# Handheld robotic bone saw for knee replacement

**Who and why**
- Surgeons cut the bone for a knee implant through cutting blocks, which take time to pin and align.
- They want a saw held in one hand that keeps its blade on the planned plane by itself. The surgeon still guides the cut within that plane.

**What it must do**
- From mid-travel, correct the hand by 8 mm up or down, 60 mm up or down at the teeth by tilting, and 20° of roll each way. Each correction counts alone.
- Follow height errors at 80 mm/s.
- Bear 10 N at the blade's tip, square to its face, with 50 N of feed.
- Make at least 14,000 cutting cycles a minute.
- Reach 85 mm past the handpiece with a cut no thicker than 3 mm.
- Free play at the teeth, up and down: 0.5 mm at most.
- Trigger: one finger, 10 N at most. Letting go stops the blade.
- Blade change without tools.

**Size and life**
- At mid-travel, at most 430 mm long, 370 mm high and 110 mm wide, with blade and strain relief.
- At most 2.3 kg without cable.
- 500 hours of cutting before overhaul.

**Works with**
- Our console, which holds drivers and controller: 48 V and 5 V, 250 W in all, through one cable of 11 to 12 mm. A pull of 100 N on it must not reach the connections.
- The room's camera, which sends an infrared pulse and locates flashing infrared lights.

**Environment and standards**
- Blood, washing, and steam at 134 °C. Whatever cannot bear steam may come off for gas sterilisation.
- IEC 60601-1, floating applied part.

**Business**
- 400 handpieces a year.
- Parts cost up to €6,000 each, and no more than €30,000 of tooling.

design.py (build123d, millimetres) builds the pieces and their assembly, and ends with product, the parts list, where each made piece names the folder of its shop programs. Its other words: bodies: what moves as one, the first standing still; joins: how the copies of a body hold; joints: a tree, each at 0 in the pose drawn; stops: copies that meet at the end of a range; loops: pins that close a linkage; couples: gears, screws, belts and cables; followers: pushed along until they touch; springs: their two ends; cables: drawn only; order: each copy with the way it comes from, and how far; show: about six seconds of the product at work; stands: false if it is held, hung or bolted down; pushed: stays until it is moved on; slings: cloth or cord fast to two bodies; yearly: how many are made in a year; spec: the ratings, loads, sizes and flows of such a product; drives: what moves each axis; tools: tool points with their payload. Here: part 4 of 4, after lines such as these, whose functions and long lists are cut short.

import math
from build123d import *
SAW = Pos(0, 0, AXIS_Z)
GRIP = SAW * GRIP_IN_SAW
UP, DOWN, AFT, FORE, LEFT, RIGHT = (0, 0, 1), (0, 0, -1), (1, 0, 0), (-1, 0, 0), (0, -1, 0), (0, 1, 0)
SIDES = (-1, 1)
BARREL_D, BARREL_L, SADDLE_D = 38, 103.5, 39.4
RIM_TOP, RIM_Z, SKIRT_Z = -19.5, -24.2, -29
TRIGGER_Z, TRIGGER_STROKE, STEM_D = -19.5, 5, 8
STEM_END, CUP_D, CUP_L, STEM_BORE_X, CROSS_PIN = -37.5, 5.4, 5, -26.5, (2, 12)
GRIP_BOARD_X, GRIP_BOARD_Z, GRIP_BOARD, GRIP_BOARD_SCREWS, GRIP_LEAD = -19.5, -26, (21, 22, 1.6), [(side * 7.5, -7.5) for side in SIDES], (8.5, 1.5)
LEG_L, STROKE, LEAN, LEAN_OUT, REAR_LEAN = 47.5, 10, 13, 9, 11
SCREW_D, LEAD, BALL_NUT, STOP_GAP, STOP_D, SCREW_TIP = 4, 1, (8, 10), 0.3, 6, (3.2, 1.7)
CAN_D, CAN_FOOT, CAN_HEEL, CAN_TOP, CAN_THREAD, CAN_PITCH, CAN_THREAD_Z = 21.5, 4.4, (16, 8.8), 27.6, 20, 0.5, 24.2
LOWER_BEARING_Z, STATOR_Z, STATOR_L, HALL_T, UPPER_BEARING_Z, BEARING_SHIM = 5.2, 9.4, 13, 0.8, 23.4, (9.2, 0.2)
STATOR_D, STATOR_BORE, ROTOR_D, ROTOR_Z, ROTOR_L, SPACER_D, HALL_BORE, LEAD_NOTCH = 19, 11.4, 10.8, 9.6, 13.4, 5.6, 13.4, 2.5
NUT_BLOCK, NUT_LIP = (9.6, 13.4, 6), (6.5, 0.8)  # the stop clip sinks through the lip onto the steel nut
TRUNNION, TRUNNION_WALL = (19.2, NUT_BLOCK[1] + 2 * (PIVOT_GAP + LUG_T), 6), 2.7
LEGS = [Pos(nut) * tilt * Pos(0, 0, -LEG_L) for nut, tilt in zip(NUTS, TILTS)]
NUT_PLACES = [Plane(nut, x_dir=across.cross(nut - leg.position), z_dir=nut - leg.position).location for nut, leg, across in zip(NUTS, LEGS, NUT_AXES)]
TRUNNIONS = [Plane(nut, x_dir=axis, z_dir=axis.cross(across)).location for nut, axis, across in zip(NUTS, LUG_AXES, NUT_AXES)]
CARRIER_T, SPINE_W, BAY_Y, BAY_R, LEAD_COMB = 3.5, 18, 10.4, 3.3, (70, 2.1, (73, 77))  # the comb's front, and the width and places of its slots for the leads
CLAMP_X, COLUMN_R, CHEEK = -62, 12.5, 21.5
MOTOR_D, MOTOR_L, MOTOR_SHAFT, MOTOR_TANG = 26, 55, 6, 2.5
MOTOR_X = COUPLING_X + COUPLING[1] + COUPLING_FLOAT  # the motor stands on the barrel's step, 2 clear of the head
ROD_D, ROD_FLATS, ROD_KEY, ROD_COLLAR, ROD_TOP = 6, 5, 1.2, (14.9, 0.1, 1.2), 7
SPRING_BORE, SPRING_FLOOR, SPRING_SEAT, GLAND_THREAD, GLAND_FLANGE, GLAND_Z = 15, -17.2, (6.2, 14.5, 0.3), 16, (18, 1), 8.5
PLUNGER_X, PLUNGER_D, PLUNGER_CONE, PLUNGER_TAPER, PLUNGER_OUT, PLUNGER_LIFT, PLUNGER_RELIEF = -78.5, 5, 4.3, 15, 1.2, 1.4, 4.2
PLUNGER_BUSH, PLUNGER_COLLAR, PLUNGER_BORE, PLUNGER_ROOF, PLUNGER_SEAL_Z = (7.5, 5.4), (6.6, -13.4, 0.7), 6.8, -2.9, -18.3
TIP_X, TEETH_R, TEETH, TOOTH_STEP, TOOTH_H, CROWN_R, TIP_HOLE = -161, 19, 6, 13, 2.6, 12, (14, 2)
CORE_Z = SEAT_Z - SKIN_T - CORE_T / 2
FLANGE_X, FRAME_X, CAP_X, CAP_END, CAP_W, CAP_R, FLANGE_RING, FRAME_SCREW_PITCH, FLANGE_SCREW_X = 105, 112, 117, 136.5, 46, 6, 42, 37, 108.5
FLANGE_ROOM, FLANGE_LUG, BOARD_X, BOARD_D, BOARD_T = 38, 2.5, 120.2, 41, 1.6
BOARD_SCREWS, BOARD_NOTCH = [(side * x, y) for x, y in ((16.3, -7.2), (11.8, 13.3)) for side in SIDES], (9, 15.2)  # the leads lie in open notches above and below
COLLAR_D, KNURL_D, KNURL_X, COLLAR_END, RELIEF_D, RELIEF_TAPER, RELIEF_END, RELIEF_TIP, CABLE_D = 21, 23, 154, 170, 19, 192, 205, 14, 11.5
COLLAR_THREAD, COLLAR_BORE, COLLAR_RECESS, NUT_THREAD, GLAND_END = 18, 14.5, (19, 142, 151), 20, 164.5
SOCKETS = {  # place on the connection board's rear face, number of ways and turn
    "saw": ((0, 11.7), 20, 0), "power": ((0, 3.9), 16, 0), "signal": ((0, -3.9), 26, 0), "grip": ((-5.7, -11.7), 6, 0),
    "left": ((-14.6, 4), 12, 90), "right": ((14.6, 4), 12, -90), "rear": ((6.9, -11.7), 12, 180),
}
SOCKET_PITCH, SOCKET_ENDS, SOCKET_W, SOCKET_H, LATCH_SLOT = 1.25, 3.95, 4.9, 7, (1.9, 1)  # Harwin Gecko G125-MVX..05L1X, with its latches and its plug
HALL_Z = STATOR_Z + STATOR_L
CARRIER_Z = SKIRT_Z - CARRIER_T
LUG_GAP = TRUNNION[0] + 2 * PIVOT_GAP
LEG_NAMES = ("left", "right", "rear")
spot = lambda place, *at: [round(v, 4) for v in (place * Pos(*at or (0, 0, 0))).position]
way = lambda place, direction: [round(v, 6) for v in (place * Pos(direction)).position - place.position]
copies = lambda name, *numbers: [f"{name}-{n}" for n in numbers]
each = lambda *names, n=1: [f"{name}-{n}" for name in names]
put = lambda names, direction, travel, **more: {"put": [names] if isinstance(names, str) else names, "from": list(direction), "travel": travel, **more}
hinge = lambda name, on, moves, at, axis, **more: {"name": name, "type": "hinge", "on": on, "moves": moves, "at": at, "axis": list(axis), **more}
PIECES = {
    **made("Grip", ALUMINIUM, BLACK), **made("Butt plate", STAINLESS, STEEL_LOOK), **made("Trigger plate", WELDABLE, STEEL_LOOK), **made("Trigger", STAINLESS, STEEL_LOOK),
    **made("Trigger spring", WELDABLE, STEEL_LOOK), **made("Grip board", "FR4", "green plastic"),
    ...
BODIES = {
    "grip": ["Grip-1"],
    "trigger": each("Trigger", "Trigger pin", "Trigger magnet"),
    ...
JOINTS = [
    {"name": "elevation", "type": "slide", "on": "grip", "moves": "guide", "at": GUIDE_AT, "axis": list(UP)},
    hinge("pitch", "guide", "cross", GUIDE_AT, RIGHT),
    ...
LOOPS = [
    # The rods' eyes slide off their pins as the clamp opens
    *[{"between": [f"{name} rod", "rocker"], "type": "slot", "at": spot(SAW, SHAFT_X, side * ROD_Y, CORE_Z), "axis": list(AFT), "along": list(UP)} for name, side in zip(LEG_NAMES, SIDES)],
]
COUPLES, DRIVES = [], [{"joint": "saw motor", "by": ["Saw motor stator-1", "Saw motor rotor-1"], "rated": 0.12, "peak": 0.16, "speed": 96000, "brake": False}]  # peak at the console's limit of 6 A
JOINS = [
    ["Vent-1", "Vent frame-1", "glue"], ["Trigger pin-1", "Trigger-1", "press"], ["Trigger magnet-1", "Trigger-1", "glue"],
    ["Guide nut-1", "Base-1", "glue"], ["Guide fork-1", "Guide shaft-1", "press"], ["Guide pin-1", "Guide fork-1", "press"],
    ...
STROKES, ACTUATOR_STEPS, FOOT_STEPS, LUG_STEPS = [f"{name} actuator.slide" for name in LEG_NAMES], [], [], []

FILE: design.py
for n, (name, *places) in enumerate(zip(LEG_NAMES, LEGS, NUT_PLACES, TRUNNIONS), 1):
    leg, nut, trunnion = (SAW * place for place in places)
    foot, head, up, down = spot(leg), spot(nut), way(leg, UP), way(leg, DOWN)
    in_base, in_housing, in_trunnion, in_lugs = (copies("Pivot pin", 8 * n - k, 8 * n - k + 1) for k in (7, 5, 3, 1))
    press_in = lambda pair, place, axis: [put(pin, way(place, Vector(axis) * side), 6) for pin, side in zip(pair, SIDES)]  # with a hand press, and a shim behind each lug
    BODIES["saw"] += in_lugs
    BODIES.update({
        f"{name} foot": [f"Foot cross-{n}"],
        f"{name} housing": each("Motor housing", "Hall ring", "Actuator stator", "Lower bearing outer", "Upper bearing outer", "Bearing shim", "Motor cap", n=n) + in_housing,
        f"{name} rotor": each("Lead screw", "Actuator rotor", "Rotor spacer", "Lower bearing inner", "Upper bearing inner", "Stop clip", n=n),
        f"{name} nut": each("Nut block", "Ball nut", n=n),
        f"{name} trunnion": [f"Trunnion-{n}", *in_trunnion],
    })
    JOINTS += [
        hinge(f"{name} foot", "grip", f"{name} foot", foot, way(leg, AFT)),
        hinge(f"{name} housing", f"{name} foot", f"{name} housing", foot, way(leg, RIGHT)),
        hinge(f"{name} rotor", f"{name} housing", f"{name} rotor", spot(leg, 0, 0, STATOR_Z), up),
        {"name": f"{name} actuator", "type": "turn-slide", "on": f"{name} housing", "moves": f"{name} nut", "at": head, "axis": up, "range": {"slide": [-STROKE, STROKE]}},  # the nut also twists a little
        hinge(f"{name} nut", f"{name} nut", f"{name} trunnion", head, way(nut, RIGHT)),
    ]
    LOOPS += [{"between": [f"{name} trunnion", "saw"], "at": spot(trunnion, side * TRUNNION[0] / 2, 0, 0), "axis": way(trunnion, AFT)} for side in SIDES]
    COUPLES.append({"follows": f"{name} rotor", "drive": STROKES[n - 1], "ratio": -360 / LEAD, "between": each("Lead screw", "Ball nut", n=n), "unit": True})
    DRIVES.append({"joint": STROKES[n - 1], "by": each("Actuator stator", "Actuator rotor", n=n), "rated": 60, "peak": 160, "speed": 100, "brake": False})
    JOINS += [[f"{a}-{n}", f"{b}-{n}", how] for a, b, how in (
        ("Actuator stator", "Motor housing", "glue"), ("Hall ring", "Actuator stator", "glue"), ("Actuator rotor", "Rotor spacer", "glue"), ("Ball nut", "Nut block", "glue"),
        ("Rotor spacer", "Lead screw", "press"), ("Lower bearing inner", "Lead screw", "press"), ("Upper bearing inner", "Lead screw", "press"))]
    JOINS += [[pin, lug, "press"] for pair, lug in ((in_base, "Base-1"), (in_housing, f"Motor housing-{n}"), (in_trunnion, f"Trunnion-{n}"), (in_lugs, "Carrier-1")) for pin in pair]
    ACTUATOR_STEPS += [
        {"group": f"{name} rotor", "steps": [
            {"put": each("Lead screw", "Ball nut", n=n)}, put(each("Upper bearing inner", "Upper bearing outer", n=n), down, 25), put(f"Rotor spacer-{n}", down, 20), put(f"Actuator rotor-{n}", down, 20),
            put(each("Lower bearing inner", "Lower bearing outer", n=n), down, 5)]},
        {"group": f"{name} actuator", "steps": [
            {"put": [f"Motor housing-{n}"]}, put(f"Foot cross-{n}", down, 8), *press_in(in_housing, leg, RIGHT), put(f"Actuator stator-{n}", up, 20), put(f"Hall ring-{n}", up, 8),
            put(f"@{name} rotor", up, 25), put(f"Bearing shim-{n}", up, 36), put(f"Motor cap-{n}", up, 40), put(f"Nut block-{n}", up, 20),
            {"put": [f"Trunnion-{n}"], "path": [way(trunnion, (0, 0, NUT_BLOCK[2] + 2)), way(leg, (0, 0, 14))]}, *press_in(in_trunnion, nut, RIGHT), put(f"Stop clip-{n}", way(leg, FORE), 6)]},
    ]
    FOOT_STEPS.append(press_in(in_base, leg, AFT))
    LUG_STEPS.append(press_in(in_lugs, trunnion, AFT))

ON_GRIP, OFF_GRIP, BEFORE_GRIP = way(GRIP, UP), way(GRIP, DOWN), way(GRIP, FORE)
ORDER = [
    {"group": "upright shaft", "steps": [
        {"put": ["Upright shaft-1"]}, put(each("Shaft bearing inner", "Shaft bearing outer"), UP, 6), put(each("Shaft bearing inner", "Shaft bearing outer", n=2), DOWN, 14)]},
    {"group": "fork", "steps": [{"put": ["Fork-1"]}, put(copies("Fork dowel", 1, 2), FORE, 5)]},
    {"group": "roller", "steps": [{"put": ["Roller-1"]}, put(each("Roller bearing inner", "Roller bearing outer"), AFT, 6)]},
    {"group": "crank", "steps": [
        {"put": ["Eccentric-1"]}, put("@roller", FORE, 7), put("Crank clip-1", DOWN, 6), put(each("Crank bearing inner", "Crank bearing outer"), AFT, 19), put("Crank spacer-1", AFT, 14),
        put(each("Crank bearing inner", "Crank bearing outer", n=2), AFT, 8)]},
    {"group": "driver", "steps": [{"put": ["Driver-1"]}, put(copies("Drive pin", 1, 2), DOWN, 8)]},
    {"group": "coupling rod", "steps": [{"put": ["Coupling rod-1"]}, put("Cam pin-1", AFT, 14)]},
    {"group": "plunger", "steps": [{"put": ["Plunger-1"]}, put("Plunger seal-1", DOWN, 6), put("Plunger spring-1", UP, 10)]},
    {"group": "cam", "steps": [{"put": ["Clamp cam-1"]}, put("Thrust washer-1", UP, 20), put("Cam seal-1", UP, 16)]},
    {"group": "gland", "steps": [{"put": ["Cam gland-1"]}, put("Gland seal-1", DOWN, 8)]},
    {"group": "head", "steps": [
        {"put": ["Saw head-1"]}, put("Hollow plug-1", DOWN, 10), put("@plunger", DOWN, 20), put("Plunger bush-1", DOWN, 10),
        put("@upright shaft", DOWN, 35), put("Shim-1", DOWN, 12), put("Wave washer-1", DOWN, 12), put("Shim-2", DOWN, 12), put("Snap ring-1", DOWN, 12), put("@fork", AFT, 50), put("Fork screw-1", AFT, 55),
        put("@crank", AFT, 35),  # with its pin at the top, and the fork in the middle of its swing
        put("Crank wave washer-1", AFT, 6), put("Crank shim-1", AFT, 6), put("Crank ring-1", AFT, 6), put("Coupling disc-1", AFT, 6),
        put("Shaft seal-1", DOWN, 10), put("@driver", DOWN, 8), put("Driver screw-1", DOWN, 10), put("Head plug-1", UP, 6),
        put("Rod seal-1", UP, 36), put("Spring seat-1", UP, 35), put("Clamp spring-1", UP, 35), put("@coupling rod", UP, 42),
        put("@cam", UP, 16), put("@gland", UP, 20), put("Wing knob-1", UP, 12), put("Knob screw-1", RIGHT, 8), put("Head seal-1", AFT, 22)]},
    *ACTUATOR_STEPS,
    {"group": "guide", "steps": [
        {"put": each("Guide shaft", "Guide nut")}, put("Guide fork-1", UP, 10), put("Guide pin-1", LEFT, 22), put("Guide cross-1", UP, 10), put("Guide pivot-1", LEFT, 9), put("Guide pivot-2", RIGHT, 9)]},
    {"group": "base", "steps": [
        {"put": ["Base-1"]}, put(copies("Base dowel", 1, 2), OFF_GRIP, 8), put("Grip board-1", BEFORE_GRIP, 10), put(copies("Grip board screw", 1, 2), BEFORE_GRIP, 7),
        put("@guide", UP, 50), put("Guide key-1", LEFT, 6), put("@left actuator", way(LEGS[0], UP), 12), *FOOT_STEPS[0], put("@right actuator", way(LEGS[1], UP), 12), *FOOT_STEPS[1]]},
    {"group": "boot", "steps": [{"put": ["Bellows-1"]}, put("Upper band-1", UP, 6), put("Lower band-1", OFF_GRIP, 6)]},
    {"group": "trigger", "steps": [
        {"put": ["Trigger-1"]}, put("Trigger magnet-1", way(GRIP, AFT), 5), put("Trigger plate-1", way(GRIP, AFT), 16), put("Trigger pin-1", LEFT, 14)]},
    {"group": "grip", "steps": [
        {"put": ["Grip-1"]}, put("Trigger spring-1", BEFORE_GRIP, 22), put("@trigger", BEFORE_GRIP, 16), put(copies("Trigger plate screw", 1, 2), BEFORE_GRIP, 7)]},
    {"group": "vent", "steps": [{"put": ["Vent frame-1"]}, put("Vent-1", OFF_GRIP, 5), put("Vent seal-1", ON_GRIP, 5)]},
    {"group": "connection board", "steps": [
        {"put": ["Connection board-1"]}, put([*copies("Actuator socket", 1, 2, 3), *each("Grip socket", "Motor socket", "Power socket", "Signal socket")], AFT, 5)]},
    {"group": "cable collar", "steps": [{"put": ["Cable collar-1"]}, put("Collar seal-1", FORE, 8)]},
    {"group": "collar nut", "steps": [{"put": ["Collar nut-1"]}, put("Strain relief-1", AFT, 14)]},
    {"group": "cable cap", "steps": [{"put": ["Rear cap-1"]}, put("@cable collar", AFT, 8)]},
    {"group": "rear flange", "steps": [{"put": ["Rear flange-1"]}, put("Cap frame-1", AFT, 10), put(copies("Frame screw", 1, 2, 3, 4), FORE, 12), put("Cap seal-1", AFT, 5)]},
    {"group": "blade", "steps": [
        {"put": ["Bottom plate-1"]}, put(["Blade spine-1", *copies("Blade rail", 1, 2)], UP, 5), put("Tip pivot-1", UP, 5), put("Toothed tip-1", UP, 5), put(copies("Drive rod", 1, 2), UP, 5),
        put("Top plate-1", UP, 5)]},
    {"group": "clamp plate", "steps": [  # in use a blade slides on in the same way, with the clamp open and the driver parked in the middle of its swing
        {"put": ["Clamp plate-1"]}, put("Locating pin-1", UP, 6), put("Locator seal-1", UP, 5), put("@blade", FORE, 65)]},
    {"group": "tracker board", "steps": [{"put": ["Tracker board-1"]}, put(copies("Marker", 1, 2, 3, 4), LEFT, 5)]},
    {"group": "tracker cover", "steps": [{"put": ["Tracker cover-1"]}, put("Light guide-1", RIGHT, 5)]},
    {"group": "cell cap", "steps": [{"put": ["Cell cap-1"]}, put("Cell seal-1", LEFT, 8), put("Cell spring-1", LEFT, 18)]},
    {"group": "tracker", "steps": [
        {"put": ["Tracker body-1"]}, put("@tracker board", LEFT, 5), put("@tracker cover", LEFT, 10), put(copies("Tracker screw", 1, 2, 3, 4), RIGHT, 8),
        put("Cell-1", RIGHT, 28), put("@cell cap", RIGHT, 14)]},
    {"put": ["Barrel-1"]}, put(copies("Carrier dowel", 1, 2), DOWN, 6), put(each("Saw motor stator", "Saw motor rotor"), FORE, 85), put("Motor screw-1", DOWN, 18), put("Head dowel-1", DOWN, 18),
    put("@head", FORE, 27),  # with the disc's slot and the motor's tang both upright
    put("Head screw-1", DOWN, 20), put("Carrier-1", DOWN, 6), put(copies("Carrier screw", 1, 2, 3), DOWN, 12), put("@base", DOWN, 22),
    put("Guide pivot-3", FORE, 9), put("Guide pivot-4", AFT, 9), *LUG_STEPS[0], *LUG_STEPS[1], {"put": ["@rear actuator"], "path": [[7, 0, -2.2], [25, 0, 0]]}, *FOOT_STEPS[2], *LUG_STEPS[2],
    put("@boot", DOWN, 100), put("@grip", OFF_GRIP, 55), put(copies("Base screw", 1, 2, 3), OFF_GRIP, 100), put("@vent", OFF_GRIP, 6), put("Butt plate-1", OFF_GRIP, 5), put(copies("Butt screw", 1, 2), OFF_GRIP, 10),
    put("Flange seal-1", AFT, 10), put("@rear flange", AFT, 12), put("Flange screw-1", UP, 10),  # the flange passes over the leads, which stand out of the barrel's tail
    put("@connection board", AFT, 8), put(copies("Board screw", 1, 2, 3, 4), AFT, 12),  # the leads are laid in its notches, and all seven plugs are mated in the open
    put("@cable cap", AFT, 16), put(copies("Cap screw", 1, 2, 3, 4), AFT, 25), put("Cable collet-1", AFT, 14), put("@collar nut", AFT, 14),  # these slide up the cable, on which they wait
    put("Tracker post-1", UP, 8), put(copies("Post screw", 1, 2), UP, 10), put("@tracker", UP, 14), put("Cross spacer-1", AFT, 5), put("Cross screw-1", AFT, 18),
    put("@clamp plate", DOWN, 14), put("Clamp screw-1", DOWN, 10), put("Driver cover-1", DOWN, 8), put(copies("Cover screw", 1, 2), DOWN, 12),
]

#   48 V, 6 A peak: saw motor, three phases on four contacts each of the power socket and of the motor socket, 1.5 A a contact
#   48 V, 1 A peak each: three actuators, three phases each through the signal socket to an actuator socket
#   5 V, 0.1 A, on the power socket: the Hall rings and the actuators' thermistors (actuator sockets), the saw motor's Hall sensors and thermistor (motor socket), the trigger's two Hall sensors (grip socket), the calibration memory
#   3 V, 0.1 A in pulses: the tracker's own cell feeds its controller, four markers, the receiver that times them and the green lamp
# The console fuses each of its rails; the cell has a fuse and a guard against reversal on the tracker board.
# The handpiece is a floating applied part, so its metal has no earth. The saw motor's heat goes into barrel and head; each motor's thermistor cuts it off.
# Steam passes the vent, so windings and sensors are potted, the boards are varnished, and the steriliser's vacuum dries the inside.
# Letting go of the trigger stops the saw; no axis has a brake. At power-up each actuator homes, steel nut on steel collar, at a tenth of its force.
at = lambda body, place, point, direction: [body, spot(place, *point), way(place, Vector(direction).normalized())]
on_saw = lambda point, direction=AFT: at("saw", SAW, point, direction)
lead = lambda d, colour, *through: {"d": d, "finish": f"{colour} rubber", "through": list(through)}
from_notch = lambda n: [at(f"{LEG_NAMES[n]} housing", SAW * LEGS[n], (CAN_D / 2 + out, 0, HALL_Z + LEAD_NOTCH / 2), AFT) for out in (-2, 1)]
in_comb = lambda k, side: [on_saw((LEAD_COMB[2][k], side * (LUG_GAP / 2 + 1.5), z), UP) for z in (CARRIER_Z - 1, SKIRT_Z)]
PLUG_BACK, NOTCH_Z = BOARD_X + BOARD_T + SOCKET_H, BOARD_NOTCH[1] + 1.6
in_notch = lambda y, way=-1, lift=0: [
    on_saw((BARREL_L + 1, y, way * 10 + lift), (1, 0, way * 0.1)), on_saw((FRAME_X, y, way * 12.3 + lift), (1, 0, way * 0.65)), on_saw((BOARD_X + 1, y, way * NOTCH_Z + lift))]
from_motor = lambda y, lift=0: [
    on_saw((MOTOR_X + MOTOR_L, y, 3 + lift)), *in_notch(y, 1, lift), on_saw((PLUG_BACK + 0.5, y, NOTCH_Z + 1 + lift)), on_saw((PLUG_BACK + 3.6 + lift, y, NOTCH_Z - 2), DOWN),
    on_saw((PLUG_BACK, y, SOCKETS["saw"][0][1] - lift), FORE)]
into = lambda name, y=0, z=0: on_saw((PLUG_BACK, *SOCKETS[name][0]), (-1, y, z))
CABLES = [
    lead(CABLE_D, "black", on_saw((COLLAR_RECESS[2], 0, 0)), on_saw((RELIEF_END, 0, 0)), at("saw", SAW, (245, 0, -3), (1, 0, -0.3)), at("saw", SAW, (276, 0, -46), (0.1, 0, -1))),
    *[lead(2.5, "grey", on_saw((PLUG_BACK, side * 3, SOCKETS[name][0][1])), on_saw((COLLAR_RECESS[2], side * 1.5, SOCKETS[name][0][1] / 2)))
      for name in ("power", "signal") for side in SIDES],  # its cores, in silicone sleeves
    *[lead(0.8, "red", *from_motor(y)) for y in (-3, 0, 3)],  # a flat lead for each phase of the saw motor: four cores of 26 AWG, 0.5 mm2 together
    lead(0.6, "white", *from_motor(0, -1)),  # and one of six cores for its Hall sensors and thermistor
    *[lead(2, "orange", *from_notch(n), at("grip", SAW, (64, side * 19, -68), AFT), at("grip", SAW, (71, side * 18, -60), UP), at("guide", SAW, (66, side * 18, -47), UP), *in_comb(0, side),
           on_saw((80, side * 10.5, -19), (1, -side * 0.3, 0.8)), on_saw((92, side * 7, -11), (1, -side * 0.3, 0.2)), *in_notch(side * 3.2),
           on_saw((PLUG_BACK + 2, side * 11, -13.5), (0.3, side, 0.8)), on_saw((PLUG_BACK + 3.5, side * 15.5, -3), UP), into(LEG_NAMES[n], z=0.8)) for n, side in enumerate(SIDES)],
    lead(2, "orange", *from_notch(2), at("grip", SAW, (82, 17, -67), FORE), at("grip", SAW, (75, 15, -59), UP), at("guide", SAW, (80, 17, -47), UP), *in_comb(1, 1),
         on_saw((84, 10, -20), (1, -0.3, 0.8)), on_saw((96, 4, -12), (1, -0.4, 0.3)), *in_notch(1), on_saw((PLUG_BACK + 2.8, 2.5, -16), (0.6, 1, 0.7)), into("rear", 0.4, 0.4)),
    lead(1.4, "white", at("grip", GRIP, (GRIP_BOARD_X - GRIP_BOARD[2] - 0.7, -GRIP_LEAD[0], GRIP_BOARD_Z + GRIP_LEAD[1]), LEFT), at("grip", GRIP, (-17, -15, -23), (1, 0, 0.3)),
         at("grip", SAW, (77, -14, -89), UP), at("grip", SAW, (66, -14, -75), UP),  # a slack loop in the grip pays out as the saw body rises and rolls
         at("grip", SAW, (75, -15, -62), UP), at("guide", SAW, (81, -17, -48), UP), *in_comb(1, -1),
         on_saw((84, -10, -20), (1, 0.3, 0.8)), on_saw((96, -4, -12), (1, 0.4, 0.3)), *in_notch(-1), on_saw((PLUG_BACK + 2.8, -2.2, -16), (0.6, -1, 0.7)), into("grip", -0.4, 0.4)),
]
strokes = lambda *travels: {name: STROKE * travel for name, travel in zip(STROKES, travels)}
SHOW = [
    {"move": {"trigger": TRIGGER_STROKE, "saw motor": 360}, "seconds": 0.5, "steady": True},
    *[{"move": {**strokes(*travels), "saw motor": 360 + 720 * k}, "seconds": 0.7, "steady": True} for k, travels in enumerate(
        [(1, 1, 1), (-1, -1, -1), (1, 1, -1), (-1, -1, 1), (1, -1, 0), (-1, 1, 0), (-1, 1, -1), (0, 0, 0)], 1)],
    {"move": {"trigger": 0}, "seconds": 0.3},
]

product = {
    "name": "Handheld robotic sagittal saw",
    "yearly": 400,
    "pieces": PIECES,
    "bodies": BODIES,
    "joins": JOINS,
    "joints": JOINTS,
    "loops": LOOPS,
    "couples": COUPLES,
    "followers": [
        {"joint": "clamp", "between": ["Cam pin-1", "Clamp cam-1"], "toward": -1},
        {"joint": "rocker", "between": ["Fork-1", "Roller-1"], "pushed": True},  # the round roller runs up and down between the flat fingers, and 0.26 along them as the fork swings
    ],
    "stops": [
        {"joint": "trigger", "at": 0, "between": ["Trigger pin-1", "Trigger plate-1"]}, {"joint": "trigger", "at": TRIGGER_STROKE, "between": ["Trigger-1", "Trigger plate-1"]},
        {"joint": "plunger", "at": 0, "between": ["Plunger-1", "Top plate-1"]}, {"joint": "plunger", "at": PLUNGER_LIFT, "between": ["Plunger-1", "Saw head-1"]},
    ],
    "springs": [
        {"copy": "Trigger spring-1", "from": ["trigger", spot(GRIP, STEM_END, 0, TRIGGER_Z)], "to": ["grip", spot(GRIP, STEM_BORE_X, 0, TRIGGER_Z)]},
        {"copy": "Clamp spring-1", "from": ["saw", spot(SAW, CLAMP_X, 0, SPRING_FLOOR + SPRING_SEAT[2])], "to": ["clamp", spot(SAW, CLAMP_X, 0, ROD_COLLAR[1])]},
        {"copy": "Plunger spring-1", "from": ["plunger", spot(SAW, PLUNGER_X, 0, sum(PLUNGER_COLLAR[1:]))], "to": ["saw", spot(SAW, PLUNGER_X, 0, PLUNGER_ROOF)]},
    ],
    "slings": [["Bellows-1", "grip", "saw"]],  # a rubber boot, which folds but is no stop
    "drives": DRIVES,
    "tools": [{"on": "Toothed tip-1", "at": spot(SAW, TIP_X - TEETH_R, 0, CORE_Z), "payload_kg": 1}],
    "cables": CABLES,
    "order": ORDER,
    "show": SHOW,
    "stands": False,
    "spec": {
        "grams": 1800,
        "volts": 48, "watts": 250,
        "loads": [{"on": "Toothed tip-1", "newtons": 10, "way": list(UP)}, {"on": "Toothed tip-1", "newtons": 50, "way": list(AFT)}],
    },
}
